**Table tennis ball launcher for the home table**

**Who and why**
- For players who practise alone at home, children included. They need a steady supply of varied balls from the far end of the table.
- Sold under our own brand and built by a contract maker, so bought parts must be common types with more than one source.
- Volume: 20,000 a year.

**What it must do**
- Stand on the table and serve from its own stock of 90 balls (0.245 kg).
- Take 40 mm balls, up to 40.6 mm across.
- Land balls on the far half of a 2.74 m table, over the 152.5 mm net. Ball speed adjustable up to at least 7 m/s.
- Give topspin, backspin or no spin.
- Serve at an adjustable rate, up to 60 balls a minute.
- Spread its shots by itself, at least 12° to either side.
- Let the user set the shot anywhere from level to 20° upward without tools. The setting must hold with a full load.
- Feed down to the last balls at every setting.
- Clear a jam by itself, or stop. No motor may stay stalled.

**Size and mass**
- No taller than 500 mm at any setting.
- Feet within a 350 mm circle.
- Must go on a shelf with 350 mm of headroom. The user may take parts off by hand, without tools.
- Empty mass 1.4 kg at most.
- Must not tip over by itself at any setting, full or empty.

**Supply and control**
- Runs from our 6 V, 3 A plug-in adapter with a 5.5 x 2.1 mm plug. Draws no more than 12 W in play.
- Has an off switch on the machine.
- Obeys our 38 kHz infrared handset from the player's end.

**Environment**
- Dry rooms, household dust, stray balls hitting the machine.

**Open**
- Layout, materials, processes and suppliers.

**Design reasoning**

## What the table asks

With the port 183 mm up, a ball leaving at 6 m/s and 14° passes the net with its centre about 250 mm up. It lands 2.2 m away after 0.38 s, without drag. So 7 m/s is ample, and angle matters as much as speed. Ninety balls weigh 90 x 2.7 = 243 g, a fifth of the machine's own mass, and they sit at the top. Stability and the tilt joint must be sized for that.

## Aim the whole body

One option is a launch head that swivels under a fixed hopper. It needs a flexible ball chute and wires through two joints. I turn everything above a small base instead: hopper, feeder, wheels and board move together, and no internal wire crosses a joint. The price is that the supply plug swings too, by 84 x sin 15° = 22 mm each way.

From the table up come a domed base on three legs, a neck that tilts, a bowl that sweeps on the neck, the body with the launch unit, a funnel and the hopper.

## One ball at a time

A single-file magazine for 90 balls would be 90 x 40 mm = 3.6 m long, so the balls lie loose and must be singled out. A rotor with four 45 mm pockets turns over the funnel's floor and carries balls to a 43 mm drop hole. Each pocket opens to 60 mm at the top, so that the heap can't easily arch over it. The rotor's dish falls 22°, so at 12° of tilt it still falls 10°.

A sprung baffle covers the hole. Its front edge lies 282 to 284 mm up. A spare ball on the rotor's deck has its centre at 287 mm, so the edge meets it below centre and lifts it aside.

The heap drags with about 2.4 N x 0.5 x 65 mm = 0.08 N·m. A 6 V, 75 rpm gearmotor through 15:50 teeth gives 0.08 x 3.33 x 0.9 = 0.24 N·m and up to 22.5 rpm, or 90 pockets a minute.

The ball then rolls down a 16° ramp, which still falls 4° at full tilt.

## Two wheels and the pinch

One wheel against a fixed wall always spins the ball. Two wheels with a motor each let the mean speed set the pace and the difference set the spin. A 36 mm wheel at 6,000 rpm runs at 11.3 m/s, well over the 7 m/s asked, so the tyres' grip sets the limit.

The gap is 38.5 mm, so balls of 40 to 40.6 mm squeeze each tyre by 0.75 to 1.05 mm. The tyres are soft natural rubber with a ring of holes under the tread, which I expect to give 1 mm under 5 N. The pinch is then 3.8 to 5.3 N. From rest the two motors pull with 2 x 9.3 mN·m / 18 mm = 1.0 N. I estimate that the largest ball asks 0.9 N, a thin margin.

The wheels run in the motors' own bearings. The frame holds each motor by its front bearing boss and a clamp holds the rear one, each with 0.05 mm of nominal play, so that the ball can't push the wheels apart.

## Sweep by crank

A reversing motor would need limit switches. A crank needs none: 11 mm of throw, 42.5 mm from the sweep axis, gives asin(11/42.5) = 15° each way. The crank pin runs in a slotted arm fixed to the neck, and the arm also keeps the bowl from lifting.

The same gearmotor, through 15:60 teeth, gives 0.29 N·m at the crank. At the weaker mid-swing position that is 0.29 x 31.5/11 = 0.83 N·m about the sweep axis. Friction in the acetal bush, with the body leaning 12°, asks about 0.2 N·m.

## Tilt by hand

The aim in height is set once per session, so a motor is wasted there. The neck straddles a lug on the base, with a rubber friction disc on each side. The loaded body weighs about 1.3 kg, centred some 180 mm above the pivot. At 12° it asks 1.3 x 9.81 x 0.18 x sin 12° = 0.48 N·m. Five disc springs press with 118 N, which holds 2 x 118 N x 7.3 mm x 0.5 = 0.86 N·m.

A plain screw would lose its load as plastic and rubber creep. The springs are pressed in by 0.95 mm in all, so 0.2 mm of creep costs a fifth at most and leaves about 0.7 N·m. The user aims by pressing on the hopper's rim, along the body's axis: about 8 N upright, and (0.86 + 0.48)/0.115 = 12 N to bring a full hopper back from the end.

## Standing still

The foot pads are 142 mm from the centre, so the rear edge of their triangle is 71 mm away. Full and tilted right back, the centre of mass moves about 35 mm toward it.

## Pieces and moulds

At 20,000 a year the plastic pieces are injection moulded. Shells, frames and legs are ABS with walls of 2 to 2.4 mm. Bush, arm, crank wheel and feeder gear are acetal, because they slide. Pinions and wheel hubs are PA6, pressed on their shafts. Rotor and baffle are polypropylene. The tyres are compression moulded on their hubs, and the friction discs are die cut.

A one-piece hopper would have 208 vents round its wall, which need slides on all sides. Four equal panels come from one mould drawn square to the panel's middle, with no slides. Hooks at each seam lean 27°, so that the balls' push draws the seam tight. Each panel has a tongue that snaps into a loop on the funnel, so the hopper comes off by hand.

Side holes are grouped so that bowl and body shell need one slide each. Base and neck need two, for the tilt screw.

## Supply, board and leads

Socket and rocker switch sit at the rear of the bowl. The infrared receiver looks out at the front. A two-layer board of 72 x 39 mm stands behind the launch motors. It reads each motor's current, so that it can stop a stalled wheel and reverse a jammed feeder. Both wheels starting at once would draw 2 x 1.9 = 3.8 A from a 3 A adapter, so the controller ramps them up. On pulsed current within 3 A the two pull 1.0 x √(3/3.8) = 0.9 N from rest, which takes up the thin margin on the largest ball. The feeder therefore starts last and stops first, so that a ball seldom waits between the wheels.

Supply, wheels, gearmotors and receiver have four different plugs, so that no lead fits where it could do harm. Motors, gearmotors, switch, socket, plugs, springs and screws are bought as common types.

## Assembly and service

Legs go on the base. The bowl takes switch, socket, sweep drive, bush and neck. The launch unit is built apart and screwed to four pillars in the bowl. Funnel, feeder and body shell form another group. It is held 120 mm above its place while the feeder's lead is plugged in, then lowered and fixed by six screws from below. The tilt screw is run in until its springs stand 1.8 mm high. The hopper ring snaps on last.

To reach the tyres, the body comes off the base, those six screws come out, the shell is lifted, and the launch frame is taken out of the bowl and opened. I accept that in exchange for a closed body.

## Check against the brief

- **Stock of 90:** to be tested. About 5.5 litres x 0.55 / 33.5 ml = 90, heaped to the rim, leaves none to spare, and the heap in the model reaches the rim with 80. If 90 don't fit, the panels must grow taller; 64 mm of height is free.
- **Ball size:** the guide is 42 mm and the port 43.5 mm, so 40.6 mm passes. Draw-in of the largest ball from rest has nothing in hand, 0.9 N against 0.9 N, so tyre, gap and motor must be settled anew (next point) and then tested.
- **Landing, 7 m/s and spin:** to be tested. Reaching 7 m/s within the 15 mm of contact takes 0.066 J / 15 mm = 4.4 N, which needs nearly all the grip that I expect of the tyres. A closer gap adds grip but makes draw-in harder, so the two must be worked out together before release.
- **60 balls a minute:** 90 pockets pass at full speed; missed pockets are to be tested.
- **Spread:** met, 15° each way against 12°.
- **Shot angle:** met, -2° to 22°, set without tools.
- **Holding the aim:** 0.86 N·m against 0.48 by calculation; creep is to be tested.
- **Feeding to the last balls:** the rotor's dish and the ramp still fall at full tilt, but the deck between the pockets is flat and relies on stirring; to be tested. If balls stay behind, the 3 mm stirrers must be higher.
- **Jams:** current sensing is there; the control program is to be written and tested. It must also stop a blocked sweep motor, and a feeder that reversing doesn't free.
- **Height:** met, 420 mm upright and 436 mm at full tilt.
- **Feet:** met, a 300 mm circle.
- **Shelf:** met, 308 mm upright with the hopper and the table clamp off.
- **Mass:** 1.15 kg estimated without the table clamp; to be weighed with it.
- **Tipping by itself:** met by calculation, 35 mm of shift against 71 mm. A level push on the rim is another matter: 1.39 x 9.81 x (71 - 35)/436 = 1.1 N tips the machine backward when it is full and tilted right back. Longer legs would help, but take table space. Even at the 350 mm limit they bring only 1.39 x 9.81 x (83.5 - 35)/436 = 1.5 N, so standing up to a push is missed. Before release the base must get a removable, hand-tightened clamp that grips the table's end, which the model doesn't have yet. How it joins the base, how thick a table edge it takes and how hard it must grip are to be worked out. Its hold is to be tested on common tables, and its mass comes out of the 0.25 kg still free.
- **Power:** about 1.5 A x 6 V = 9 W by calculation, under 12 W; to be measured.
- **Adapter plug and off switch:** met, by a 5.5 x 2.1 mm socket and the rocker switch.
- **Handset:** range to be tested.
- **Bought parts:** common types; a second source for the long-shafted launch motor is still to be confirmed.
- **Dust and stray balls:** to be tested.

One more weak spot: a port that passes a ball passes a child's fingers, and the tyres meet just over 30 mm behind it. They are soft and weakly driven, but this needs a safety test. The board must therefore cut and brake both wheels as soon as one is slowed for longer than a passing ball slows it. So far each wheel has a single MOSFET, which only lets it coast, and a stall is meant to stop the motors within a second. Each needs a half-bridge instead, which shorts its motor. Before release, how fast the cut must be is to be worked out and tried with a child-sized test finger; too keen a setting may interrupt play. The cut can only follow a touch, so the trial must also show that the first touch at full speed does no harm.

design.py (build123d, millimetres) builds the pieces and their assembly, and ends with product, the parts list, where each made piece names the folder of its shop programs. Its other words: bodies: what moves as one, the first standing still; joins: how the copies of a body hold; joints: a tree, each at 0 in the pose drawn; holds_by: the pair that keeps a setting, or hand, or load; loose: taken away before the rest moves; stops: copies that meet at the end of a range; loops: pins that close a linkage; couples: gears, screws, belts and cables; cables: drawn only; order: each copy with the way it comes from, and how far; show: about six seconds of the product at work; along: threaded on before the wire is fixed; prop: only held or worked on; yearly: how many are made in a year; spec: the ratings, loads, sizes and flows of such a product; turn: leaves its place by turning; drives: what moves each axis; tools: tool points with their payload; tolerances: datums, sizes and fits that matter, by piece. Part 1 of 3:

FILE: design.py
"""Table-top table tennis ball launcher: a hopper and rotary feeder over two launch wheels, on a sweeping, tilting body."""

import functools
import math

from build123d import *


# Mouldings and their screws
WALL, THIN_WALL, RIB = 2.2, 2.0, 1.3
DRAFT, FINE_DRAFT, FREE_DRAFT, SHUT_DRAFT = 1.0, 0.6, 3.0, 4.0
COVE, BOSS_COVE, ROOT_COVE = 1.1, 0.7, 0.5  # radii of inside corners: between two walls, round a boss and along a rib
SCREW_D, SCREW_LENGTH, LONG_SCREW_LENGTH = 2.9, 9.5, 25  # pan-head tapping screws
PILOT_D, CLEAR_D, BOSS_D = 2.3, 3.2, 6.0
PEG_D, PEG_HOLE_D, FIT = 3.0, 3.2, 0.25
BALL_D = 40  # ITTF ball, 40.6 at most

# Base and legs
BASE_RIM, BASE_TOP, DOME_R, DOME_CENTRE = 1.5, 50, 82, -23.5
RECESS_R, RECESS_FLOOR, RECESS_HALF_ANGLE = 65.5, 11.5, 31
SCOOP_WIDTH, SCOOP_R, SCOOP_FLOOR = 29, 32.5, 37
SPOT_R, SPOT_D, SPOT_FLOOR, DOME_BLEND, RECESS_COVE = 58.5, 6.5, 31, 1, 1.4
LEG_ANGLES = (0, 120, 240)
LEG_ROOT, LEG_REACH = 63, 150
LEG_ROOT_WIDTH, LEG_TIP_WIDTH, LEG_ROOT_TOP, LEG_TIP_TOP = 24.5, 15.5, 26, 10.5
LEG_SOLE = ((85, BASE_RIM), (98, 6), (137, BASE_RIM))  # radius and height along the arch
DIMPLE_R, DIMPLE_D = 71, 4.5
LEG_INNER, LEG_SCREW_R, LEG_SEAT_X, LEG_SEAT_COVE, PAD_R, PAD_D, PAD_HEIGHT = 24, 47, 8.8, 1.2, 142, 8, 2

# Tilt joint
TILT_Z, TILT_RANGE, TILT_BOLT_D, TILT_BOLT_LENGTH = 55, 12, 4, 40
NECK_WIDTH, NECK_LENGTH, NECK_BOTTOM, CHEEK = 33, 46, 48, 3
FRICTION_D, FRICTION_THICK, FRICTION_FITTED = 21, 1.5, 1.4
LUG_WIDTH, LUG_R, LUG_RIB_Y, LUG_COVE = NECK_WIDTH - 2 * (CHEEK + FRICTION_FITTED), 12, 4.5, 1
TILT_WASHER_D, TILT_WASHER_THICK, NUT_FLATS, NUT_BOSS_D, NUT_BOSS_HEIGHT = 9, 0.8, 7, 12.6, 3  # ISO 7089 washer and ISO 10511 nut
DISC_D, DISC_BORE, DISC_THICK, DISC_FREE, DISC_FITTED, DISC_COUNT = 8, 4.2, 0.3, 0.55, 0.36, 5  # DIN 2093 B 8 disc springs in series, 118 N as fitted
BOLT_SEAT = NECK_WIDTH / 2 - TILT_WASHER_THICK
POCKET_WIDTH, POCKET_LENGTH = NECK_WIDTH + 2 * NUT_BOSS_HEIGHT + 2, NECK_LENGTH + 6
POCKET_FLOOR = TILT_Z - (TILT_Z - NECK_BOTTOM) * math.cos(math.radians(TILT_RANGE)) - NECK_LENGTH / 2 * math.sin(math.radians(TILT_RANGE))

# Sweep joint
NECK_TOP, FLANGE_D, THRUST_D, THRUST_THICK = 70.5, 58, 54, 1.5
POST_D, POST_TOP, POST_PEG_R, POST_PEG_D, JOURNAL_PLAY, END_FLOAT = 22, 102, 7, 5, 0.3, 0.4
BUSH_D, BUSH_PEG_R, BUSH_COVE, SEAT_D = 26, 21, 0.9, 62
SEAT_Z, SLEEVE_TOP = NECK_TOP + THRUST_THICK, POST_TOP - END_FLOAT
CRANK_DISTANCE, CRANK_THROW, CRANK_PIN_D, CRANK_PIN_LENGTH = 42.5, 11, 3, 10
CRANK_SHOULDER, CRANK_HUB_TOP, CRANK_JOURNAL_D, CRANK_TEETH_Z = 88, 97.4, 8.4, 95
CRANK_PILLAR_D, CRANK_PIN_SEAT, CRANK_WASHER_THICK = 12.4, 1.2, 1
ARM_THICK, ARM_HUB_D, ARM_WIDTH = 3, 31, 13
SWEEP_RANGE = math.degrees(math.asin(CRANK_THROW / CRANK_DISTANCE))

# Spur stages and TT gearmotors
MODULE, PINION_TEETH, CRANK_TEETH, FEEDER_TEETH, PROFILE_SHIFT, BACKLASH = 0.8, 15, 60, 50, 0.3, 0.2
GEAR_WIDTH, PINION_WIDTH = 5, 6.5
GEARBOX_NOSE, GEARBOX_LENGTH, GEARBOX_WIDTH, GEARBOX_THICK, GEARMOTOR_END = 11.2, 37, 22.5, 18.8, 53
GEARBOX_HOLES, GEARBOX_COLLAR = ((20.6, 8.75), (20.6, -8.75)), 0.7
OUTPUT_D, OUTPUT_FLATS, OUTPUT_LENGTH = 5.4, 3.7, 8.5
PINION_GRIP, PINION_BORE_LIMIT = 0.1, 0.04  # the press fit alone keeps a pinion on, also once its nylon has swollen
GEARMOTOR_RPM, GEARMOTOR_RATED, GEARMOTOR_STALL, SPUR_EFFICIENCY = 75, 0.08, 0.165, 0.9  # stall torque at the 0.83 A that bridge and shunt pass
SWEEP_MOTOR_SEAT, SWEEP_PINION_BEARING, SWEEP_MOTOR_HEADING = 75, -20, 45
FEEDER_MOTOR_FACE, FEEDER_PINION_BEARING, FEEDER_MOTOR_HEADING = 227, 195, 120

# Shells: each outline is a run of (radius, height, corner radius)
BOWL_BOTTOM, BAND_Z, BOWL_TOP, WAIST_Z, FUNNEL_TOP = 64, 123, 127, 220, 296
BELLY_R, BAND_R, WAIST_R, FUNNEL_R, BOWL_WALL = 95, 93.9, 75.8, 112.6, 2.4
BOWL_LINE = ((0, BOWL_BOTTOM, 0), (72, BOWL_BOTTOM, 30), (93.2, 90, 55), (BELLY_R + 0.2, BOWL_TOP, 0))
BODY_LINE = ((BELLY_R, BOWL_TOP, 0), (79.3, 180, 380), (WAIST_R, WAIST_Z, 0))
FUNNEL_LINE = ((WAIST_R, WAIST_Z, 0), (76.4, 241.5, 30), (112.3, 279.5, 22), (FUNNEL_R, FUNNEL_TOP, 0))
WELL_R, WELL_COUNT, WELL_D, WELL_SEAT, SOCKET_TOP = 85.5, 6, 6.4, 2.5, 130.5
PORT_Z, PORT_D = 183, 43.5
EYE_WIDTH, EYE_TOP, RECEIVER_BACK = 9, 140, 88.2  # window of the infrared receiver
RECEIVER_WIDTH, RECEIVER_DEPTH, NEST_TOP, NEST_FRONT, NEST_RIB_X, NEST_RIB_BACK = 6.4, 3.4, 132, 89.7, 2.3, 91.1  # the nest that takes a VS1838B
CLIP_ANGLES, CLIP_R, CLIP_TOP, CLIP_DEPTH = (-72, -48), 89.5, 126, 4.5  # slotted ribs that grip the receiver's leads
BAY_X, BAY_WIDTH, BAY_Y, BAY_TOP, INLET_Z = 25, 27, 84, 118, 107  # bays for switch and socket
SWITCH_CUTOUT, JACK_HOLE_D = (19.3, 13), 8.2  # KCD1 rocker switch and 5.5 x 2.1 panel socket
TAB_R, TAB_ANGLES, LIP_R, LIP_HEIGHT = 67, (45, 115, 235, 345), 73.7, 2.5  # uneven, so the funnel fits one way only

# Hopper
HOPPER_R, HOPPER_BOTTOM, HEIGHT, PANEL_COUNT, SEAM_GAP = 115, 286.5, 420, 4, 1.2
PANEL_INNER = HOPPER_R - THIN_WALL
VENT_D, VENT_COLUMNS, VENT_ROWS, VENT_PITCH_X, VENT_PITCH_Z, VENT_MIDDLE = 6.4, 13, 4, 11.2, 13.7, 333
PANEL_RIB_TOP, PANEL_RIB_DEPTH, PANEL_RIB_HALF_ANGLE, LUG_X = 411, 4, 39.5, 42
SLOT_ANGLE, SLOT_HEIGHTS, SLOT_WIDTH, SLOT_LENGTH = 42, (328, 388), 1.85, 8
HOOK_THICK, HOOK_HEIGHT, HOOK_RAKE, HOOK_PLAY = 1.6, 2.3, 27, 0.1  # hook and slot lean toward the seam, so that the balls' push draws the hook in
LAP_ROOT, LAP_R, LAP_THICK = 76, PANEL_INNER - 0.1, 1.6  # strip behind the seam
TONGUE_WIDTH, TONGUE_BOTTOM, LOOP_WIDTH, LOOP_BOTTOM, LOOP_R = 13, 276, 18, 288.5, 117.2
KEY_WIDTH, KEY_BOTTOM, KEY_TOP = 2.2, 293.3, 302
TONGUE_THICK, BARB, RELIEF_DEPTH, RELIEF_BOTTOM = 1.6, 1.0, 1.1, 282.5  # the barb catches by 0.8, and the tongue has 1.7 to give way

# Feeder
FLOOR_Z, FEED_R, DROP_D, POCKET_D, POCKET_COUNT = 240, 46, 43, 45, 4
FEEDER_GEAR_Z, SPINDLE_D, SPINDLE_FLATS, SPINDLE_TOP = 228.5, 10, 7, 256
BEARING_TOP, THRUST_WASHER = 244, 2
ROTOR_SEAT, SOCKET_ROOF = BEARING_TOP + THRUST_WASHER, SPINDLE_TOP + 0.5
DECK_Z, SKIRT_Z = 267, FLOOR_Z + 1.5  # so high that the baffle meets a spare ball under its centre and lifts it
MOUTH_D, MOUTH_DEPTH, STIRRER_HEIGHT, STIRRER_END = 60, 16, 3, 80  # each pocket opens as a funnel, over which the heap can't arch
DISH_FOOT, ROTOR_R, ROTOR_RIM, CROWN_R, CROWN_TOP = 71, 100, 279, 15, 290  # the dish falls 22 degrees, 10 more than the body tilts
BAFFLE_Z, BAFFLE_FRONT, BAFFLE_APEX_Y, BAFFLE_SLOPE, BAFFLE_R = 282, 20, 140, 15, 108.8  # a cone that sheds balls, its edge flaring into the wall
BAFFLE_SEAT, BAFFLE_SCREW_R, BAFFLE_SCREW_ANGLES, BAFFLE_WELL_D = 293, 104, (65, 115), 6.4

# Launch unit: places in its parting plane are (y, z)
SHOT_ANGLE, RAMP_ANGLE, SHOT_PASSES_Y, NIP_SETBACK = 10, TILT_RANGE + 4, -75, 28  # the ramp still falls at full tilt, and leads the ball under the upper tyre
GUIDE_D, ELBOW_R, CHUTE_TOP, MUZZLE_FROM = 42, 30, FLOOR_Z - WALL - 0.6, -58
WHEEL_D, WHEEL_WIDTH, WHEEL_GAP, TREAD_HOLLOW, HUB_D, HUB_RIB_HEIGHT = 36, 12, 38.5, 0.4, 16, 1.2
CELL_D, CELL_R, CELL_COUNT = 5, 13, 12  # holes through the tyre, under its tread
CUP_D, CUP_DEPTH = 39.6, 7.5
MOTOR_D, MOTOR_FLATS, MOTOR_LENGTH, MOTOR_SHAFT_D, MOTOR_SHAFT_LENGTH = 20.1, 15.1, 25, 2, 12.5  # 130-size motor with a long shaft
MOTOR_NOSE_D, MOTOR_TAIL_D, MOTOR_TAIL, MOTOR_CORNER, MOTOR_EDGE = 6.15, 10, 2.3, 1.5, 1  # its can is drawn, with round edges
MOTOR_FACE, CLAMP_SEAT, CLAMP_SCREW_X = CUP_DEPTH + THIN_WALL, 21, 16.5
MOTOR_SEAT_PLAY, MOTOR_SEAT_CHAMFER = 0.05, 0.4  # frame and clamp hold each motor by its two bearing bosses, so that the ball can't push the wheels apart
FOOT_Z, FOOT_X, FOOT_YS, FOOT_THICK, FOOT_WIDTH, FOOT_HEIGHT = 110, 38, (-14, 44), 2, 16, 7.6
FRAME_BOTTOM, FRAME_FRONT = FOOT_Z - 1.6, -77.5
FRAME_OUTLINE = ((FRAME_FRONT, FRAME_BOTTOM, 4), (66, FRAME_BOTTOM, 4), (66, 222, 0), (-50, 222, 0), (-72.2, 218, 3), (-72.2, 195, 0), (FRAME_FRONT, 170, 0))
FRAME_SCREWS, FRAME_PEGS = ((-11, 216), (-68.3, 213), (-68, 118), (-22, 146), (60, 170)), ((0, 218), (-24, 122))
LEAD_CLIP, LEAD_CLIP_D, LEAD_CLIP_MOUTH = (61, 183), 3.4, 1.2  # a keyhole in the rear edge that holds the feeder's lead
WINDOW_FRONT, WINDOW_BACK, WINDOW_Z, WINDOW_HEIGHT, GUIDE_TONGUE_END, GUIDE_TONGUE_HEIGHT = -66, -14, 180, 26, -38, 13

# Control board
BOARD_SIZE, BOARD_THICK, BOARD_CENTRE, BOARD_STANDOFF = (72, 39), 1.6, (26, 138), 10
BOARD_HOLES = [(x, y) for x in (-32, 32) for y in (-15.5, 15.5)]
# Supply, wheels, gearmotors and receiver each have a plug of their own, so that no lead fits where it could do harm.
CONNECTORS = {"Locking": ("VH", 2), "Two-way": ("XH", 2), "Small": ("PH", 2), "Three-way": ("XH", 3)}  # JST series and ways
PLUG_PITCH, PLUG_TOP = {"VH": 3.96, "XH": 2.5, "PH": 2}, {"VH": 16.5, "XH": 9.8, "PH": 8}
SHROUDS = {"XH": (2.4, 5.8, 7, 0.8), "PH": (1.9, 4.5, 6, 0.5)}  # length over the pitches, depth, height and wall
WAFER_DEPTH, WAFER_THICK, WAFER_POST, WAFER_POST_Y, WAFER_POST_TOP, WAFER_HOLE_D, LOCK_THICK = 6.8, 3.2, 1.14, 1.4, 10.9, 1.7, 1.7  # JST VH
WAFER_POSTS = [(side * PLUG_PITCH["VH"] / 2, WAFER_POST_Y) for side in (-1, 1)]
SOCKETS = {"supply": (21, 13.3, "Locking"), "upper": (-20, 14.5, "Two-way"), "lower": (-20, -14.5, "Two-way"),
           "feeder": (-6, 14.5, "Small"), "sweep": (7, 14.5, "Small"), "receiver": (5, -14.5, "Three-way")}


def polar(radius, angle, about=(0, 0)):
    return about[0] + radius * math.cos(math.radians(angle)), about[1] + radius * math.sin(math.radians(angle))


def lean(length, draft=DRAFT):
    """How far a drafted face moves sideways over that length."""
    return abs(length) * math.tan(math.radians(draft))


NIP = polar(NIP_SETBACK, -SHOT_ANGLE, (SHOT_PASSES_Y, PORT_Z))
WHEELS = {name: polar(side * (WHEEL_D + WHEEL_GAP) / 2, 90 - SHOT_ANGLE, NIP) for name, side in (("upper", 1), ("lower", -1))}
RAMP_END = polar(7, -SHOT_ANGLE, NIP)
CHANNEL = ((FEED_R, CHUTE_TOP), (FEED_R, RAMP_END[1] + lean(FEED_R - RAMP_END[0], RAMP_ANGLE)), RAMP_END, polar(-24, -SHOT_ANGLE, NIP))
CRANK = (0, -CRANK_DISTANCE)
PANEL_HALF_ANGLE = 180 / PANEL_COUNT - math.degrees(SEAM_GAP / 2 / HOPPER_R)
PANEL_LEFT = -polar(PANEL_INNER, PANEL_HALF_ANGLE)[1]
WELLS = [polar(WELL_R, k * 360 / WELL_COUNT - 90) for k in range(WELL_COUNT)]
BAFFLE_SCREWS = [polar(BAFFLE_SCREW_R, angle) for angle in BAFFLE_SCREW_ANGLES]
TABS = [polar(TAB_R, angle) for angle in TAB_ANGLES]
FEET = [(side * FOOT_X, y) for side in (-1, 1) for y in FOOT_YS]
POCKETS = [polar(FEED_R, (k + 0.5) * 360 / POCKET_COUNT) for k in range(POCKET_COUNT)]
SWEEP_PINION = polar(MODULE * (PINION_TEETH + CRANK_TEETH) / 2, SWEEP_PINION_BEARING, CRANK)
FEEDER_PINION = polar(MODULE * (PINION_TEETH + FEEDER_TEETH) / 2, FEEDER_PINION_BEARING)
SWEEP_MOTOR = Location((*SWEEP_PINION, SWEEP_MOTOR_SEAT + GEARBOX_THICK), (0, 0, SWEEP_MOTOR_HEADING))
FEEDER_MOTOR = Location((*FEEDER_PINION, FEEDER_MOTOR_FACE), (0, 0, FEEDER_MOTOR_HEADING))
FRAME = Plane.YZ.location
TILT_RIGHT, TILT_LEFT = (Pos(0, 0, TILT_Z) * Rot(0, side * 90, 0) for side in (1, -1))
LAUNCH_MOTORS = {name: FRAME * Location((*at, MOTOR_FACE), (0, 0, -SHOT_ANGLE + 180 * (name == "lower"))) * Rot(180, 0, 0) for name, at in WHEELS.items()}
BOARD = FRAME * Pos(*BOARD_CENTRE, BOARD_STANDOFF)


def spot(place, *point):
    """A point of a placed piece, in the product's frame."""
    return tuple((place * Pos(*point)).position)


# Sketches and features that many pieces share


def outline(corners, plane=Plane.XY):
    """A face through corners (u, v) or (u, v, corner radius)."""
    with BuildSketch(plane) as face:
        with BuildLine():
            Polyline([corner[:2] for corner in corners], close=True)
        make_face()
        for u, v, radius in (corner for corner in corners if len(corner) > 2 and corner[2]):
            fillet(face.vertices().sort_by_distance((u, v, 0))[0], radius)
    return Sketch([f if f.normal_at().dot(plane.z_dir) > 0 else -f for f in face.sketch.faces()])


def oblong(width, length, radius=0, at=(0, 0)):
    return outline([(at[0] + i * width / 2, at[1] + j * length / 2, radius) for i, j in ((-1, -1), (1, -1), (1, 1), (-1, 1))])


def flatted(diameter, flats, at=(0, 0), angle=0, corner=0):
    """A circle with two flats."""
    with BuildSketch() as face:
        with Locations(Location(at, angle)):
            Circle(diameter / 2)
            Rectangle(2 * diameter, flats, mode=Mode.INTERSECT)
        if corner:
            fillet(face.edges().filter_by(GeomType.LINE).vertices(), corner)
    return face.sketch


def hexagon(flats):
    with BuildSketch() as face:
        RegularPolygon(flats / 2, 6, major_radius=False)
    return face.sketch


def turned(corners, arc=360):
    """A solid of revolution about z from its half section."""
    with BuildPart() as solid:
        revolve(outline(corners, Plane.XZ), Axis.Z, arc)
    return solid.part


def tapered(sketch, wide, narrow, draft=DRAFT):
    """A sketch drawn from the height where it is widest to the other, with draft."""
    with BuildPart() as solid:
        extrude(sketch, abs(narrow - wide), taper=draft)
        if narrow < wide:
            mirror(about=Plane.XY, mode=Mode.REPLACE)
    return solid.part.moved(Pos(0, 0, wide))


def posts(places, root, tip, diameter, draft=FINE_DRAFT, edge=0):
    """Bosses or core pins along z: the diameter holds at the tip, whose edge may be round, and grows toward the root."""
    post = turned(((0, root), (diameter / 2 + lean(tip - root, draft), root), (diameter / 2, tip, edge), (0, tip)))
    return [post.moved(Pos(x, y, 0)) for x, y in places]


def pins(places, start, end, diameter):
    """Straight pins or pin holes along z."""
    return posts(places, start, end, diameter, 0)


def pilots(places, mouth, depth):
    """Cored holes for tapping screws, with a lead-in; a negative depth runs down."""
    way, r = math.copysign(1, depth), PILOT_D / 2
    hole = turned(((0, mouth), (r + 0.4, mouth), (r, mouth + 0.6 * way), (r - lean(depth, FINE_DRAFT), mouth + depth), (0, mouth + depth)))
    return [hole.moved(Pos(x, y, 0)) for x, y in places]


def pocket_tool(sketch, mouth, floor, cove, draft=DRAFT):
    """The room of a pocket with draft, whose floor meets its walls in a cove."""
    with BuildPart() as room:
        add(tapered(sketch, mouth, floor, draft))
        fillet(room.edges().group_by(Axis.Z)[0 if floor < mouth else -1], cove)
    return room.part


def spokes(angles, inner, outer, root, tip, thick=RIB):
    """Radial ribs about z."""
    rib = tapered(oblong(outer - inner, thick + 2 * lean(tip - root, FINE_DRAFT), at=((inner + outer) / 2, 0)), root, tip, FINE_DRAFT)
    return [rib.rotate(Axis.Z, angle) for angle in angles]


def inside_corners(builder, select=Select.LAST, crests=()):
    """The edges of a builder's last feature at which two faces meet in a sharp inside corner, but for those across ribs' crests at the given heights."""
    sides = {edge: [] for edge in builder.edges(select) if not any(max(abs((edge @ t).Z - z) for t in (0, 0.5, 1)) < 0.01 for z in crests)}
    corners = ShapeList()
    for face in builder.faces():
        for edge in face.edges():
            sides.get(edge, []).append((edge, face))
    for (edge, face), (_, other) in (pair for pair in sides.values() if len(pair) == 2):
        if face.normal_at(edge @ 0.5).cross(other.normal_at(edge @ 0.5)).dot(edge % 0.5) < -0.1:
            corners.append(edge)
    return corners


@functools.cache
def skin(line, depth=0.0, past=0.0):
    """The solid inside a shell's outline, or inside a surface that lies depth under it; past lengthens its open ends."""
    ways = [Vector(b[0] - a[0], b[1] - a[1]).normalized() for a, b in zip(line, line[1:])]
    corners = []
    for (r, z, radius), before, after in zip(line, [None, *ways], [*ways, None]):
        if r == 0:
            corners.append((0, z + depth))
        elif before is None or after is None:
            way, more = (after, -past) if before is None else (before, past)
            corners.append((r + (more * way.X - depth) / way.Y, z + more))
        else:
            inward = Vector(-before.Y - after.Y, before.X + after.X) * (depth / (1 + before.dot(after)))
            corners.append((r + inward.X, z + inward.Y, radius - math.copysign(depth, before.cross(after).Z)))
    return turned([*corners, (0, corners[-1][1]), *([(0, corners[0][1])] if corners[0][0] else [])])


def gear_face(teeth, shift):
    """Involute spur gear of 20 degrees pressure angle, with a tooth on +x."""
    pressure, pitch_r = math.radians(20), MODULE * teeth / 2
    base_r, root_r, tip_r = pitch_r * math.cos(pressure), pitch_r - MODULE * (1.25 - shift), pitch_r + MODULE * (1 + shift)
    at_pitch = (MODULE * (math.pi / 2 + 2 * shift * math.tan(pressure)) - BACKLASH / 2) / (2 * pitch_r)

    def half_angle(r):
        roll = math.acos(min(base_r / r, 1))
        return math.degrees(at_pitch + math.tan(pressure) - pressure - math.tan(roll) + roll)

    radii, step = (root_r, (root_r + tip_r) / 2, tip_r), 360 / teeth
    with BuildSketch() as face:
        with BuildLine():
            for k in range(teeth):
                rising, falling = ([polar(r, k * step + side * half_angle(r)) for r in radii] for side in (-1, 1))
                ThreePointArc(*rising)
                Line(rising[-1], falling[-1])
                ThreePointArc(*falling)
                Line(falling[0], polar(root_r, (k + 1) * step - half_angle(root_r)))
        make_face()
    return face.sketch


# Base


@functools.cache
def dome(depth=0.0):
    """The base's dome with its recesses, or the surface that lies depth under it."""
    bottom = BASE_RIM - depth
    with BuildPart() as solid:
        with BuildSketch(Plane.XZ) as half:
            with Locations((0, DOME_CENTRE)):
                Circle(DOME_R - depth)
            with Locations((0, bottom)):
                Rectangle(DOME_R, BASE_TOP - depth - bottom, align=Align.MIN, mode=Mode.INTERSECT)
            fillet(half.vertices().group_by(Axis.Y)[-1].sort_by(Axis.X)[-1], 14 - depth)
        revolve(axis=Axis.Z)
        with BuildSketch(mode=Mode.PRIVATE) as sector:
            apex = (0, -depth / math.sin(math.radians(RECESS_HALF_ANGLE)))
            add(outline([apex, *(polar(110, 90 + side * RECESS_HALF_ANGLE, apex) for side in (-1, 1))]))
            Circle(RECESS_R - 0.5 - depth, mode=Mode.SUBTRACT)
            fillet(sector.vertices().sort_by(Axis.Y)[:2], 2.6 + depth)
        hollow = pocket_tool(sector.sketch, 31, RECESS_FLOOR - depth, RECESS_COVE + depth, FREE_DRAFT)
        scoop = oblong(SCOOP_WIDTH + 2 * depth, 50 + 2 * depth, SCOOP_WIDTH / 2 - 0.5 + depth, (0, -SCOOP_R - 25))
        add([*(hollow.rotate(Axis.Z, angle) for angle in LEG_ANGLES), pocket_tool(scoop, BASE_TOP + 1, SCOOP_FLOOR - depth, RECESS_COVE + depth, FREE_DRAFT)], mode=Mode.SUBTRACT)
        if depth in (0, WALL):
            fillet(solid.edges(Select.NEW), DOME_BLEND)
        add(posts([(0, -SPOT_R)], SCOOP_FLOOR + 1, SPOT_FLOOR - depth, SPOT_D + 2 * depth, FREE_DRAFT, ROOT_COVE + depth), mode=Mode.SUBTRACT)
        pocket = oblong(POCKET_WIDTH + 2 * depth, POCKET_LENGTH + 2 * depth, 3 + depth)
        add(pocket_tool(pocket, BASE_TOP + 1, POCKET_FLOOR - depth, COVE + depth), mode=Mode.SUBTRACT)
        if depth == WALL:
            fillet(solid.edges(Select.NEW), COVE)
        add(tilt_lug(depth))
        fillet(solid.edges(Select.NEW), LUG_COVE + depth)
    return solid.part


def tilt_lug(depth):
    """The lug that the neck straddles."""
    foot, top, r = POCKET_FLOOR - 4, TILT_Z + LUG_R - depth, LUG_R - depth
    with BuildPart() as lug:
        add(tapered(oblong(LUG_WIDTH - 2 * depth + 2 * lean(TILT_Z - foot, FINE_DRAFT), 4 * LUG_R), foot, top + 1, FINE_DRAFT))
        extrude(outline(((-r - 0.8, foot), (r + 0.8, foot), (r - 0.6, top, r - 1), (-r + 0.6, top, r - 1)), Plane.YZ), LUG_WIDTH, both=True, mode=Mode.INTERSECT)
        fillet([edge for edge in lug.edges() if abs(edge.center().X) > LUG_WIDTH / 4 and edge.center().Z > foot + 1], LUG_COVE)
    return lug.part


def leg_notches():
    notch = tapered(oblong(LEG_ROOT_WIDTH + 0.6, 30, at=(0, -LEG_ROOT - 15 + 2.6)), BASE_RIM, LEG_ROOT_TOP, FREE_DRAFT)
    return [notch.rotate(Axis.Z, angle) for angle in LEG_ANGLES]


def cross_pin(start, end):
    """The tilt bolt's hole, along x."""
    return pins([(0, 0)], start, end, TILT_BOLT_D + 0.2)[0].moved(Plane.YZ.shift_origin((0, 0, TILT_Z)).location)


def make_base():
    screws = [polar(LEG_SCREW_R, angle - 90) for angle in LEG_ANGLES]
    with BuildPart() as seats:  # each leg bears on two ribs, inboard and outboard of its screw: 10 N on a foot, up or down, asks 50 N of the screw
        add(posts([(0, -LEG_SCREW_R)], BASE_TOP, LEG_ROOT_TOP, BOSS_D))
        ribs = [oblong(RIB + 0.4, LEG_ROOT + 1 - LEG_INNER, at=(x, -(LEG_ROOT + 1 + LEG_INNER) / 2)) for x in (-LEG_SEAT_X, LEG_SEAT_X)]
        add([tapered(rib, BASE_TOP, LEG_ROOT_TOP, FINE_DRAFT) for rib in (*ribs, oblong(2 * LEG_SEAT_X, RIB + 0.4, at=(0, -LEG_SCREW_R)))])
        fillet(inside_corners(seats, Select.ALL), LEG_SEAT_COVE)
        add([seats.part.rotate(Axis.Z, angle) for angle in LEG_ANGLES[1:]])
        for y in (-LUG_RIB_Y, LUG_RIB_Y):  # ribs that carry the tilt joint's squeeze across the lug
            add(tapered(oblong(LUG_WIDTH - WALL, RIB + 0.4, at=(0, y)), TILT_Z + LUG_R, NECK_BOTTOM, FINE_DRAFT))
        add(dome(WALL / 2), mode=Mode.INTERSECT)
    with BuildPart() as base:
        add(dome())
        add(dome(WALL), mode=Mode.SUBTRACT)
        fillet(inside_corners(base), BOSS_COVE)
        add(seats.part)
        fillet(inside_corners(base, crests=(LEG_ROOT_TOP, NECK_BOTTOM)), ROOT_COVE)
        add(leg_notches(), mode=Mode.SUBTRACT)
        add(pilots(screws[:1], LEG_ROOT_TOP, 9.2) + pilots(screws[1:], LEG_ROOT_TOP, 14), mode=Mode.SUBTRACT)
        add(cross_pin(-LUG_WIDTH, LUG_WIDTH), mode=Mode.SUBTRACT)
    return base.part


def leg_body(depth=0.0):
    """A leg as one solid, or the surface that lies depth under its top and flanks."""
    root, tip, inner, reach = LEG_ROOT_WIDTH / 2 - depth, LEG_TIP_WIDTH / 2 - depth, LEG_INNER + depth, LEG_REACH - depth
    plan = ((-root, -inner, 4 - depth / 2), (-root, -LEG_ROOT - 14, 150), (-tip, -reach, tip - 0.7), (tip, -reach, tip - 0.7), (root, -LEG_ROOT - 14, 150), (root, -inner, 4 - depth / 2))
    side = ((0, -5), (0, LEG_ROOT_TOP - depth), (-LEG_ROOT - 1, LEG_ROOT_TOP - depth, 20), (-LEG_REACH - 1, LEG_TIP_TOP - depth), (-LEG_REACH - 1, -5))
    with BuildPart() as leg:
        add(tapered(outline(plan), BASE_RIM - 1, LEG_ROOT_TOP + 1, FREE_DRAFT))
        extrude(outline(side, Plane.YZ), LEG_ROOT_WIDTH, both=True, mode=Mode.INTERSECT)
        top = Shell(face for face in leg.faces() if face.normal_at().Z > 0.5)
        fillet([edge for edge in top.edges() if sum(edge in face.edges() for face in top.faces()) == 1], COVE if depth else 1.2)
    return leg.part


def under_leg(width=LEG_ROOT_WIDTH):
    """All that lies under a leg's arched sole."""
    with BuildPart() as below:
        extrude(outline(((0, -40), (0, BASE_RIM), *((-r, z, 8) for r, z in LEG_SOLE), (-200, BASE_RIM), (-200, -40)), Plane.YZ), width, both=True)
    return below.part


def make_leg():
    crests = {r: 19 - max(r - LEG_ROOT, 0) / 5 for r in (LEG_SCREW_R - 5.5, LEG_SCREW_R + 5.5, LEG_ROOT, 88, 115)}
    with BuildPart() as inside:
        add(posts([(0, -PAD_R)], LEG_ROOT_TOP, PAD_HEIGHT, PAD_D - 0.6))
        add([tapered(oblong(LEG_ROOT_WIDTH, RIB, at=(0, -r)), LEG_ROOT_TOP, crest, FINE_DRAFT) for r, crest in crests.items()])
        add(leg_body(THIN_WALL / 2), mode=Mode.INTERSECT)
    with BuildPart() as leg:
        add(leg_body())
        add(under_leg(), mode=Mode.SUBTRACT)
        add(leg_body(THIN_WALL), mode=Mode.SUBTRACT)
        add(inside.part)
        fillet(inside_corners(leg, crests=crests.values()), ROOT_COVE)
        add(posts([(0, -PAD_R)], 0, LEG_TIP_TOP - 1.2, 3.6, edge=ROOT_COVE), mode=Mode.SUBTRACT)
        add(pins([(0, -LEG_SCREW_R)], 0, LEG_ROOT_TOP, CLEAR_D), mode=Mode.SUBTRACT)
        add(posts([(0, -DIMPLE_R)], LEG_ROOT_TOP, LEG_ROOT_TOP - 2, DIMPLE_D, 15), mode=Mode.SUBTRACT)
    return leg.part


# Neck and sweep drive


def make_neck():
    roof = NECK_TOP - WALL
    with BuildPart() as neck:
        add(tapered(oblong(NECK_WIDTH + 2 * lean(roof - TILT_Z, FINE_DRAFT), NECK_LENGTH + 2 * lean(roof - NECK_BOTTOM, FINE_DRAFT), 2.5), roof, NECK_BOTTOM, FINE_DRAFT))
        trap_mouth = NECK_WIDTH / 2 + NUT_BOSS_HEIGHT  # a boss that holds the nut by all six flats, and a seat for the washer
        add(posts([(0, 0)], BOLT_SEAT, trap_mouth, NUT_BOSS_D, DRAFT)[0].moved(TILT_LEFT))
        fillet(inside_corners(neck), ROOT_COVE)
        add(posts([(0, 0)], NECK_TOP, roof, FLANGE_D, DRAFT) + posts([(0, 0)], NECK_TOP, POST_TOP, POST_D))  # thrust face and post
        chamfer(neck.edges().group_by(Axis.Z)[-1], 0.6)
        fork = oblong(NECK_WIDTH - 2 * CHEEK + 2 * lean(TILT_Z - NECK_BOTTOM, FINE_DRAFT), NECK_LENGTH - 2 * WALL, COVE + 0.4)
        add(tapered(fork, NECK_BOTTOM, roof, FINE_DRAFT), mode=Mode.SUBTRACT)
        add(posts([(0, 0)], roof, POST_TOP - WALL, POST_D - 2 * WALL), mode=Mode.SUBTRACT)
        fillet(neck.edges(Select.LAST).filter_by(GeomType.CIRCLE).sort_by(Axis.Z)[0], COVE + WALL / 2)
        fillet(inside_corners(neck, Select.ALL), COVE)
        add(posts([(0, 0)], POST_TOP - WALL, POST_TOP - 9, BOSS_D))
        fillet(inside_corners(neck), ROOT_COVE)
        add(tapered(hexagon(NUT_FLATS + 0.2), trap_mouth, BOLT_SEAT, FINE_DRAFT).moved(TILT_LEFT), mode=Mode.SUBTRACT)
        add(posts([(0, 0)], trap_mouth, BOLT_SEAT, TILT_WASHER_D + FIT, FREE_DRAFT)[0].moved(TILT_RIGHT), mode=Mode.SUBTRACT)
        mouth = oblong(NECK_WIDTH - 2 * CHEEK + 1.5, NECK_LENGTH - 2 * WALL - 2)  # lead-in over the friction washers
        add(tapered(mouth, NECK_BOTTOM, NECK_BOTTOM + 1.5, 30), mode=Mode.SUBTRACT)
        add(posts([(-POST_PEG_R, 0), (POST_PEG_R, 0)], POST_TOP, POST_TOP + ARM_THICK - 0.3, POST_PEG_D))
        fillet(inside_corners(neck), ROOT_COVE)
        add(pilots([(0, 0)], POST_TOP, -9), mode=Mode.SUBTRACT)
        add(cross_pin(-NECK_WIDTH, NECK_WIDTH), mode=Mode.SUBTRACT)
    return neck.part


def make_friction_washer():
    with BuildPart() as washer:
        with BuildSketch():
            Circle(FRICTION_D / 2)
            Circle(TILT_BOLT_D / 2 + 0.25, mode=Mode.SUBTRACT)
        extrude(amount=FRICTION_THICK)
    return washer.part


def make_pivot_bush():
    top = SLEEVE_TOP - NECK_TOP
    with BuildPart() as bush:
        add(posts([(0, 0)], 0, THRUST_THICK, THRUST_D))
        add(posts([(0, 0)], THRUST_THICK, top, BUSH_D))
        fillet(inside_corners(bush), BUSH_COVE)
        chamfer(bush.edges().group_by(Axis.Z)[-1], 0.4)
        add(posts([(-BUSH_PEG_R, 0), (BUSH_PEG_R, 0)], THRUST_THICK, THRUST_THICK + BOWL_WALL, PEG_D))
        fillet(inside_corners(bush), ROOT_COVE)
        add(posts([(0, 0)], 0, top, POST_D + JOURNAL_PLAY), mode=Mode.SUBTRACT)
        fillet(bush.edges().group_by(Axis.Z)[0].sort_by(SortBy.RADIUS)[0], BUSH_COVE + THRUST_THICK)  # clears the cove at the post's root
    return bush.part


def make_slotted_arm():
    with BuildPart() as arm:
        with BuildSketch() as plan:
            Circle(ARM_HUB_D / 2)
            reach = CRANK_DISTANCE + CRANK_THROW + ARM_WIDTH / 2
            with Locations((0, -reach / 2)):
                SlotOverall(reach, ARM_WIDTH, rotation=90)
            fillet([v for v in plan.vertices() if abs(math.hypot(v.X, v.Y) - ARM_HUB_D / 2) < 0.01 and v.Y < -1], 8)
            with Locations(CRANK):
                SlotCenterToCenter(2 * CRANK_THROW + 2, CRANK_PIN_D + FIT, rotation=90, mode=Mode.SUBTRACT)
            with Locations((-POST_PEG_R, 0), (POST_PEG_R, 0)):
                Circle((POST_PEG_D + FIT) / 2, mode=Mode.SUBTRACT)
            Circle(CLEAR_D / 2, mode=Mode.SUBTRACT)
        extrude(amount=ARM_THICK - 0.1)
        chamfer([edge for edge in arm.edges().group_by(Axis.Z)[0] if edge.is_closed and edge.radius > CLEAR_D / 2 + FIT], ROOT_COVE)  # clears the coves at the pegs
    return arm.part


def make_crank_wheel():
    pin, web_top = [(0, -CRANK_THROW)], CRANK_HUB_TOP - CRANK_TEETH_Z
    with BuildPart() as wheel:
        extrude(gear_face(CRANK_TEETH, -PROFILE_SHIFT), GEAR_WIDTH)
        add(posts([(0, 0)], GEAR_WIDTH, web_top, MODULE * CRANK_TEETH - 7, FREE_DRAFT), mode=Mode.SUBTRACT)
        add(posts([(0, 0)], 0, CRANK_SHOULDER - CRANK_TEETH_Z, CRANK_JOURNAL_D + 4.2))
        add(posts(pin, web_top, POST_TOP - 0.6 - CRANK_TEETH_Z, CRANK_PIN_D + 4))
        add(pins([(0, 0)], -10, 10, CRANK_JOURNAL_D + 0.35) + pins(pin, CRANK_PIN_SEAT, 10, CRANK_PIN_D - 0.04), mode=Mode.SUBTRACT)
        chamfer(wheel.edges().group_by(Axis.Z)[0].sort_by(SortBy.RADIUS)[0], ROOT_COVE)  # clears the cove at the journal's root
    return wheel.part


def make_pinion():
    with BuildPart() as pinion:
        extrude(gear_face(PINION_TEETH, PROFILE_SHIFT), PINION_WIDTH)
        extrude(flatted(OUTPUT_D - PINION_GRIP, OUTPUT_FLATS - PINION_GRIP), PINION_WIDTH, mode=Mode.SUBTRACT)  # TT gearmotor shaft
    return pinion.part


# Bowl


@functools.cache
def bowl_body(depth=0.0):
    """The bowl as one solid with its seat and its two bays, or the surface that lies depth under it."""
    with BuildPart() as solid:
        add(skin(BOWL_LINE, depth, 5 * bool(depth)))
        add(posts([(0, 0)], BOWL_BOTTOM - 1, SEAT_Z + depth, SEAT_D + 2 * depth, FREE_DRAFT, COVE + depth), mode=Mode.SUBTRACT)
        fillet(solid.edges(Select.NEW), COVE + BOWL_WALL - depth)
        grown = depth + lean(INLET_Z - BOWL_BOTTOM)
        bay = pocket_tool(oblong(BAY_WIDTH + 2 * grown, 30 + 2 * grown, 2.5 + depth, (0, BAY_Y + 15)), BOWL_BOTTOM, BAY_TOP + depth, COVE + depth)
        add([bay.moved(Pos(x, 0, 0)) for x in (-BAY_X, BAY_X)], mode=Mode.SUBTRACT)
        if depth == BOWL_WALL:
            fillet(solid.edges(Select.NEW), COVE)
    return solid.part


def inlet_holes(reach=BELLY_R + 5):
    """Holes for the switch and the supply socket, along y."""
    with BuildPart() as holes:
        with BuildSketch(Plane.XZ.offset(-reach)):
            with Locations((BAY_X, INLET_Z)):
                Rectangle(*SWITCH_CUTOUT)
            with Locations((-BAY_X, INLET_Z)):
                Circle(JACK_HOLE_D / 2)
        extrude(amount=reach - BAY_Y + BOWL_WALL + 0.5)
    return holes.part


def make_bowl():
    motor_screws = [spot(SWEEP_MOTOR, x, y, 0)[:2] for x, y in GEARBOX_HOLES]
    step, gusset_top, brace_top, tie_top = FOOT_Z - 10, SEAT_Z + 12, CRANK_SHOULDER - 4, BAND_Z - 1
    with BuildPart() as pillars:
        grown = lean(NEST_TOP - BOWL_BOTTOM, FINE_DRAFT)
        add(tapered(oblong(WELL_D + 2.8 + 2 * grown, 2 * (NEST_FRONT - WELL_R + grown), 1 + grown, WELLS[0]), BOWL_BOTTOM, NEST_TOP, FINE_DRAFT))
        add(posts([CRANK], BOWL_BOTTOM, CRANK_SHOULDER, CRANK_PILLAR_D) + posts(motor_screws, BOWL_BOTTOM, SWEEP_MOTOR_SEAT, BOSS_D))
        add(bowl_body(BOWL_WALL / 2), mode=Mode.INTERSECT)
    with BuildPart() as ribbing:
        add(posts(WELLS[1:], BOWL_BOTTOM, SOCKET_TOP, WELL_D + 3.2) + spokes([k * 360 / WELL_COUNT - 90 for k in range(1, WELL_COUNT)], WELL_R, BELLY_R + 1, 85, tie_top))
        add(spokes(CLIP_ANGLES, CLIP_R - 3, BELLY_R + 1, 80, CLIP_TOP, RIB - 0.3))
        add(posts(FEET, BOWL_BOTTOM, step, 9) + posts(FEET, step, FOOT_Z, BOSS_D + 0.4) + posts([spot(SWEEP_MOTOR, -3, 0, 0)[:2]], BOWL_BOTTOM, SWEEP_MOTOR_SEAT, 3))
        add(posts([CRANK], CRANK_SHOULDER, CRANK_HUB_TOP + 0.4, CRANK_JOURNAL_D - 0.1))
        for angles, length in (((65, 115), 17), ((225, 315), 14)):
            add([rib.moved(Pos(*CRANK, 0)) for rib in spokes(angles, CRANK_PILLAR_D / 2 - 1, length, BOWL_BOTTOM, brace_top)])
        add(spokes(range(45, 360, 90), BUSH_D / 2, SEAT_D / 2 - 2, SEAT_Z, gusset_top))
        add(bowl_body(BOWL_WALL / 2), mode=Mode.INTERSECT)
    with BuildPart() as nest_ribs:
        add([tapered(oblong(RIB + 0.7, 3.4, at=(x, -NEST_RIB_BACK - 1.3)), 95, NEST_TOP, FINE_DRAFT) for x in (-NEST_RIB_X, NEST_RIB_X)])
        add(skin(BOWL_LINE, BOWL_WALL / 2, 5), mode=Mode.INTERSECT)
    with BuildPart() as bowl:
        add(bowl_body())
        add(bowl_body(BOWL_WALL), mode=Mode.SUBTRACT)
        add(posts([(0, 0)], SEAT_Z, SLEEVE_TOP, BUSH_D + 4.4))
        fillet(inside_corners(bowl), COVE)
        add(pillars.part)
        fillet(inside_corners(bowl), BOSS_COVE)
        add(ribbing.part)
        fillet(inside_corners(bowl, crests=(gusset_top, brace_top, tie_top, CLIP_TOP)), ROOT_COVE)
        add(nest_ribs.part)
        add(turned(((BAND_R, BAND_Z, ROOT_COVE), (BELLY_R + 2, BAND_Z), (BELLY_R + 2, BOWL_TOP + 1), (BAND_R - lean(5), BOWL_TOP + 1))), mode=Mode.SUBTRACT)
        add(tapered(oblong(EYE_WIDTH - 0.6, 1.1, at=(0, 0.7 - BAND_R)), BOWL_TOP - 0.5, SOCKET_TOP, FINE_DRAFT))  # the sill under the receiver
        nest = oblong(RECEIVER_WIDTH + FIT + 0.2, RECEIVER_DEPTH + FIT + 0.2, at=(0, -RECEIVER_BACK - RECEIVER_DEPTH / 2))
        add(tapered(nest, NEST_TOP, SOCKET_TOP, FREE_DRAFT), mode=Mode.SUBTRACT)
        slot = tapered(oblong(1.4, 4, at=(CLIP_R, 0)), CLIP_TOP, CLIP_TOP - CLIP_DEPTH, FREE_DRAFT)
        add([slot.rotate(Axis.Z, angle) for angle in CLIP_ANGLES], mode=Mode.SUBTRACT)
        add(posts(WELLS, BOWL_BOTTOM, BOWL_TOP - WELL_SEAT, WELL_D, edge=ROOT_COVE - 0.1) + pins(WELLS, BAND_Z, BOWL_TOP, CLEAR_D), mode=Mode.SUBTRACT)
        add(posts(WELLS, NEST_TOP, BOWL_TOP, BOSS_D + 0.2, FREE_DRAFT, ROOT_COVE - 0.2), mode=Mode.SUBTRACT)
        add(posts(FEET, BOWL_BOTTOM - 1, step - 2, 5.2, edge=COVE) + pilots(FEET, FOOT_Z, -12), mode=Mode.SUBTRACT)
        add(posts([CRANK], BOWL_BOTTOM - 1, CRANK_SHOULDER - 2, CRANK_PILLAR_D - 2 * BOWL_WALL, edge=COVE) + pilots([CRANK], CRANK_HUB_TOP + 0.4, -12), mode=Mode.SUBTRACT)
        add(pilots(motor_screws, SWEEP_MOTOR_SEAT, -7.6), mode=Mode.SUBTRACT)
        add(posts([(0, 0)], SEAT_Z, SLEEVE_TOP, BUSH_D + FIT), mode=Mode.SUBTRACT)
        fillet(bowl.edges(Select.LAST).filter_by(GeomType.CIRCLE).sort_by(Axis.Z)[0], 2 * BUSH_COVE)  # leads the bush in, and clears the cove at its flange
        add(pins([(-BUSH_PEG_R, 0), (BUSH_PEG_R, 0)], SEAT_Z, SEAT_Z + BOWL_WALL, PEG_HOLE_D + 0.1), mode=Mode.SUBTRACT)
        chamfer(bowl.edges(Select.LAST).filter_by(GeomType.CIRCLE).group_by(Axis.Z)[0], ROOT_COVE)  # clears the coves at the pegs
        add(inlet_holes(), mode=Mode.SUBTRACT)
    return bowl.part


# Body shell


def front_openings(reach=BELLY_R + 5):
    """The port and the receiver's window, along y. The window ends in a flat on the screw boss, which backs the receiver against a returned ball."""
    with BuildPart() as openings:
        with BuildSketch(Plane.XZ.offset(reach)):
            with Locations((0, PORT_Z)):
                Circle(PORT_D / 2)
        extrude(amount=60 - reach)
        extrude(Plane.XZ.offset(reach) * oblong(EYE_WIDTH, EYE_TOP - BAND_Z, 0.8, (0, (EYE_TOP + BAND_Z) / 2)), RECEIVER_BACK - 0.1 - reach)
    return openings.part


def make_body_shell():
    ledge = WAIST_Z - WALL
    with BuildPart() as inside:
        add(posts(WELLS, 165, BOWL_TOP, BOSS_D - 0.4))
        add(spokes([k * 360 / WELL_COUNT - 90 for k in range(1, WELL_COUNT)], WELL_R, BELLY_R, 150, SOCKET_TOP + 0.5))
        add(turned(((LIP_R - 1.5, ledge), (WAIST_R + 1, ledge), (WAIST_R + 1, WAIST_Z), (LIP_R - 1.5, WAIST_Z))))
        for angle in TAB_ANGLES:
            extrude(Rot(0, 0, angle) * Pos(0, 0, ledge) * oblong(22, 11, 5, (TAB_R + 5.5, 0)), WALL)
        add(skin(BODY_LINE, WALL / 2), mode=Mode.INTERSECT)
    with BuildPart() as shell:
        add(skin(BODY_LINE))
        add(skin(BODY_LINE, WALL, 1), mode=Mode.SUBTRACT)
        add(inside.part)
        add(turned(((LIP_R - 1.5, WAIST_Z), (LIP_R, WAIST_Z), (LIP_R - 0.4, WAIST_Z + LIP_HEIGHT), (LIP_R - 1.4, WAIST_Z + LIP_HEIGHT))))
        add(turned(((WAIST_R - 0.5, WAIST_Z), (WAIST_R + 1, WAIST_Z - 1.5), (WAIST_R + 1, WAIST_Z))), mode=Mode.SUBTRACT)  # the seam's groove
        add(pilots(WELLS, BOWL_TOP, 22) + pins(TABS, ledge, WAIST_Z, CLEAR_D), mode=Mode.SUBTRACT)
        add(front_openings(), mode=Mode.SUBTRACT)
    return shell.part


# Funnel and feeder


def loop_slots():
    """The slot in each loop that takes a panel's tongue, with the notch for its key; it runs on down the wall behind the tongue.

    Its sides lean, so that the mould's blade shuts at a slant under the loop."""
    inner, outer = FUNNEL_R - RELIEF_DEPTH, HOPPER_R + 0.35
    side = [((TONGUE_WIDTH + 0.9) / 2 + (z - LOOP_BOTTOM) * lean(1, SHUT_DRAFT), z) for z in (RELIEF_BOTTOM, FUNNEL_TOP)]
    with BuildPart() as slot:
        add(tapered(oblong(LOOP_WIDTH, outer - inner, at=(0, -(inner + outer) / 2)), FUNNEL_TOP, RELIEF_BOTTOM))
        extrude(outline((*side, *((-x, z) for x, z in reversed(side))), Plane.XZ), LOOP_R, both=True, mode=Mode.INTERSECT)
        fillet(slot.edges().group_by(Axis.Z)[1], ROOT_COVE)
        add(tapered(oblong(KEY_WIDTH + 0.7, 4, at=(0, -LOOP_R + 0.5)), FUNNEL_TOP, KEY_BOTTOM - 0.3, FREE_DRAFT))
    return [slot.part.rotate(Axis.Z, k * 360 / PANEL_COUNT) for k in range(PANEL_COUNT)]

def make_funnel():
    under, collar_r = FLOOR_Z - WALL, GUIDE_D / 2 + THIN_WALL + 0.5
    motor_screws = [spot(FEEDER_MOTOR, x, y, 0)[:2] for x, y in GEARBOX_HOLES]
    gear_top = FEEDER_GEAR_Z + GEAR_WIDTH + 0.4
    with BuildPart() as room:
        add(skin(FUNNEL_LINE, WALL, 1))
        split(bisect_by=Plane.XY.offset(FLOOR_Z))
    with BuildPart() as baffle_bosses:
        add(posts(BAFFLE_SCREWS, ROTOR_RIM - 15, BAFFLE_SEAT, BOSS_D) + spokes(BAFFLE_SCREW_ANGLES, BAFFLE_SCREW_R, FUNNEL_R, ROTOR_RIM - 15, BAFFLE_SEAT - 1))
        add(skin(FUNNEL_LINE, WALL / 2), mode=Mode.INTERSECT)
    with BuildPart() as funnel:
        add(skin(FUNNEL_LINE))
        add(room.part, mode=Mode.SUBTRACT)
        # Skirt, spindle bearing, drop hole and bosses
        add(turned(((0, WAIST_Z), (LIP_R + 0.2, WAIST_Z), (LIP_R + 0.2 - lean(under - WAIST_Z, FINE_DRAFT), under), (0, under))), mode=Mode.SUBTRACT)
        add(posts([(0, 0)], under, gear_top, SPINDLE_D + 4.4) + posts([(0, 0)], FLOOR_Z, BEARING_TOP, SPINDLE_D + 4.4))
        add(posts([(0, FEED_R)], under, under - 3, 2 * collar_r + 3, FREE_DRAFT))
        fillet(inside_corners(funnel, Select.ALL), COVE)
        add(posts([(0, FEED_R)], under - 3, under, 2 * collar_r, 8), mode=Mode.SUBTRACT)
        add([boss.rotate(Axis.Z, angle) for boss in posts([(TAB_R, 0)], under, WAIST_Z, BOSS_D) for angle in TAB_ANGLES] + posts(motor_screws, under, FEEDER_MOTOR_FACE, BOSS_D))
        fillet(inside_corners(funnel, Select.ALL), BOSS_COVE)
        add(spokes(TAB_ANGLES, TAB_R, LIP_R + 1, under + 1, WAIST_Z + LIP_HEIGHT + 1))
        fillet(inside_corners(funnel, crests=[WAIST_Z + LIP_HEIGHT + 1]), ROOT_COVE)
        add(baffle_bosses.part)
        fillet(inside_corners(funnel, crests=[BAFFLE_SEAT - 1]), ROOT_COVE)
        loop = tapered(oblong(LOOP_WIDTH, LOOP_R - FUNNEL_R + 1.4, 0.6, (0, -(LOOP_R + FUNNEL_R - 1.4) / 2)), FUNNEL_TOP, LOOP_BOTTOM)
        add([loop.rotate(Axis.Z, k * 360 / PANEL_COUNT) for k in range(PANEL_COUNT)])
        fillet(inside_corners(funnel, crests=[LOOP_BOTTOM]), ROOT_COVE)
        add(loop_slots(), mode=Mode.SUBTRACT)
        add(posts([(0, FEED_R)], FLOOR_Z, under, DROP_D, 20), mode=Mode.SUBTRACT)
        add(posts([(0, 0)], gear_top, BEARING_TOP, SPINDLE_D + JOURNAL_PLAY), mode=Mode.SUBTRACT)
        add(pilots(TABS, WAIST_Z, 14) + pilots(motor_screws, FEEDER_MOTOR_FACE, under - FEEDER_MOTOR_FACE), mode=Mode.SUBTRACT)
        add(pilots(BAFFLE_SCREWS, BAFFLE_SEAT, -15), mode=Mode.SUBTRACT)
    return funnel.part


def make_feeder_gear():  # its acetal spindle rubs the funnel's boss at 12 mm/s and 0.1 MPa
    shoulder, top = ROTOR_SEAT - FEEDER_GEAR_Z, SPINDLE_TOP - FEEDER_GEAR_Z
    with BuildPart() as gear:
        extrude(gear_face(FEEDER_TEETH, -PROFILE_SHIFT), GEAR_WIDTH)
        add(posts([(0, 0)], 0, GEAR_WIDTH - WALL, MODULE * FEEDER_TEETH - 7, FREE_DRAFT), mode=Mode.SUBTRACT)
        add(posts([(0, 0)], GEAR_WIDTH, shoulder, SPINDLE_D))
        add(tapered(flatted(SPINDLE_D - 1, SPINDLE_FLATS), shoulder, top, FINE_DRAFT))
        add(posts([(0, 0)], 0, shoulder - 2, SPINDLE_D - 2 * WALL) + pilots([(0, 0)], top, shoulder - 2 - top), mode=Mode.SUBTRACT)
    return gear.part


def rotor_deck(depth):
    """All that lies under the rotor's crown and dished deck, or under a surface depth below them."""
    corners = ((0, FLOOR_Z), (ROTOR_R + depth, FLOOR_Z), (ROTOR_R + depth, ROTOR_RIM - 0.7 * depth), (DISH_FOOT, DECK_Z - depth, 10),
               (CROWN_R + 0.5 - depth, DECK_Z - depth), (CROWN_R - 0.5 - depth, CROWN_TOP - depth, 8 - depth), (0, CROWN_TOP - depth))
    return turned(corners)


def pockets(grow=0.0):
    """The four pockets with their funnels, grown by a wall."""
    r, mouth = POCKET_D / 2 + grow, MOUTH_D / 2 + grow
    pocket = turned(((0, SKIRT_Z), (r - 0.1, SKIRT_Z), (r + 0.1, DECK_Z - MOUTH_DEPTH, 10), (mouth, DECK_Z), (mouth + 0.2, ROTOR_RIM), (0, ROTOR_RIM)))
    return [pocket.moved(Pos(x, y, 0)) for x, y in POCKETS]


def make_feeder_rotor():
    well_floor = SOCKET_ROOF + THIN_WALL
    with BuildPart() as under:
        add(pockets(1.8))
        add(posts([(0, 0)], CROWN_TOP, ROTOR_SEAT, SPINDLE_D + 3))
        add(rotor_deck(THIN_WALL / 2), mode=Mode.INTERSECT)
    with BuildPart() as rotor:
        add(rotor_deck(0))
        stirrer = tapered(oblong(STIRRER_END - CROWN_R + 1, 2.2, at=((STIRRER_END + CROWN_R - 1) / 2, 0)), DECK_Z - 0.5, DECK_Z + STIRRER_HEIGHT, FREE_DRAFT)
        add([stirrer.rotate(Axis.Z, k * 360 / POCKET_COUNT) for k in range(POCKET_COUNT)])
        add(rotor_deck(THIN_WALL), mode=Mode.SUBTRACT)
        add(under.part)
        add(pockets(), mode=Mode.SUBTRACT)
        add(tapered(flatted(SPINDLE_D - 1 + FIT, SPINDLE_FLATS + FIT), ROTOR_SEAT, SOCKET_ROOF, FINE_DRAFT), mode=Mode.SUBTRACT)
        add(posts([(0, 0)], CROWN_TOP, well_floor, 8.6) + pins([(0, 0)], SPINDLE_TOP, well_floor, CLEAR_D), mode=Mode.SUBTRACT)
    return rotor.part


def baffle_roof(depth):
    """All that lies under the baffle's conical roof, or under a surface depth below it."""
    reach, edge = BAFFLE_APEX_Y - BAFFLE_FRONT + depth, THIN_WALL - depth - lean(depth, BAFFLE_SLOPE)
    return turned(((0, -5), (reach, -5), (reach, edge), (0, edge + lean(reach, BAFFLE_SLOPE)))).rotate(Axis.Z, 90).moved(Pos(0, BAFFLE_APEX_Y, 0))


def make_baffle():  # it overhangs its two screws, so that its edge springs up from a ball that is only half seated
    seat, top = BAFFLE_SEAT - BAFFLE_Z, BAFFLE_SEAT - BAFFLE_Z + 12
    with BuildPart() as wells:
        add(posts(BAFFLE_SCREWS, top, seat, BAFFLE_WELL_D + 2.6, DRAFT))
        add(baffle_roof(THIN_WALL / 2), mode=Mode.INTERSECT)
    with BuildPart() as baffle:
        with BuildSketch() as plan:
            Circle(BAFFLE_R)
            with Locations((0, BAFFLE_APEX_Y)):
                Circle(BAFFLE_APEX_Y - BAFFLE_FRONT - 0.1, mode=Mode.INTERSECT)
            fillet(plan.vertices().sort_by(Axis.X)[::len(plan.vertices()) - 1], 3)
        extrude(amount=40)
        add(baffle_roof(0), mode=Mode.INTERSECT)
        add(baffle_roof(THIN_WALL), mode=Mode.SUBTRACT)
        add(wells.part)
        add(posts(BAFFLE_SCREWS, top, seat + THIN_WALL, BAFFLE_WELL_D, DRAFT) + pins(BAFFLE_SCREWS, seat, top, CLEAR_D), mode=Mode.SUBTRACT)
    return baffle.part


# Hopper


def sector(corners, start, end):
    """Part of a ring between two angles, counted from the front toward +x."""
    return turned(corners, end - start).rotate(Axis.Z, start - 90)


def on_rake(along, out, turn=0):
    """A place in the seam's joint: along the wall from the slot's bearing face toward the seam, and out from the wall's inside along that face."""
    angle = SLOT_ANGLE - 90 + turn
    return polar(along + math.copysign(lean(out, HOOK_RAKE), out), angle + 90, polar(PANEL_INNER + out, angle))


def seam_slots(inside=0.5):
    """The slots by a panel's right edge: the far side lies along the mould's draw, the side that bears is raked."""
    x, y = on_rake(-SLOT_WIDTH, 0)
    plan = outline(((x, y + inside), on_rake(0, -inside), on_rake(0, 3), (x, y - 4)))
    return [Solid.extrude(Pos(0, 0, z - SLOT_LENGTH / 2) * plan.face(), (0, 0, SLOT_LENGTH)) for z in SLOT_HEIGHTS]


def on_hook(along, out):
    """A place on the hook at a panel's left edge, counted from its bearing face."""
    return on_rake(along - HOOK_PLAY, out, -360 / PANEL_COUNT)
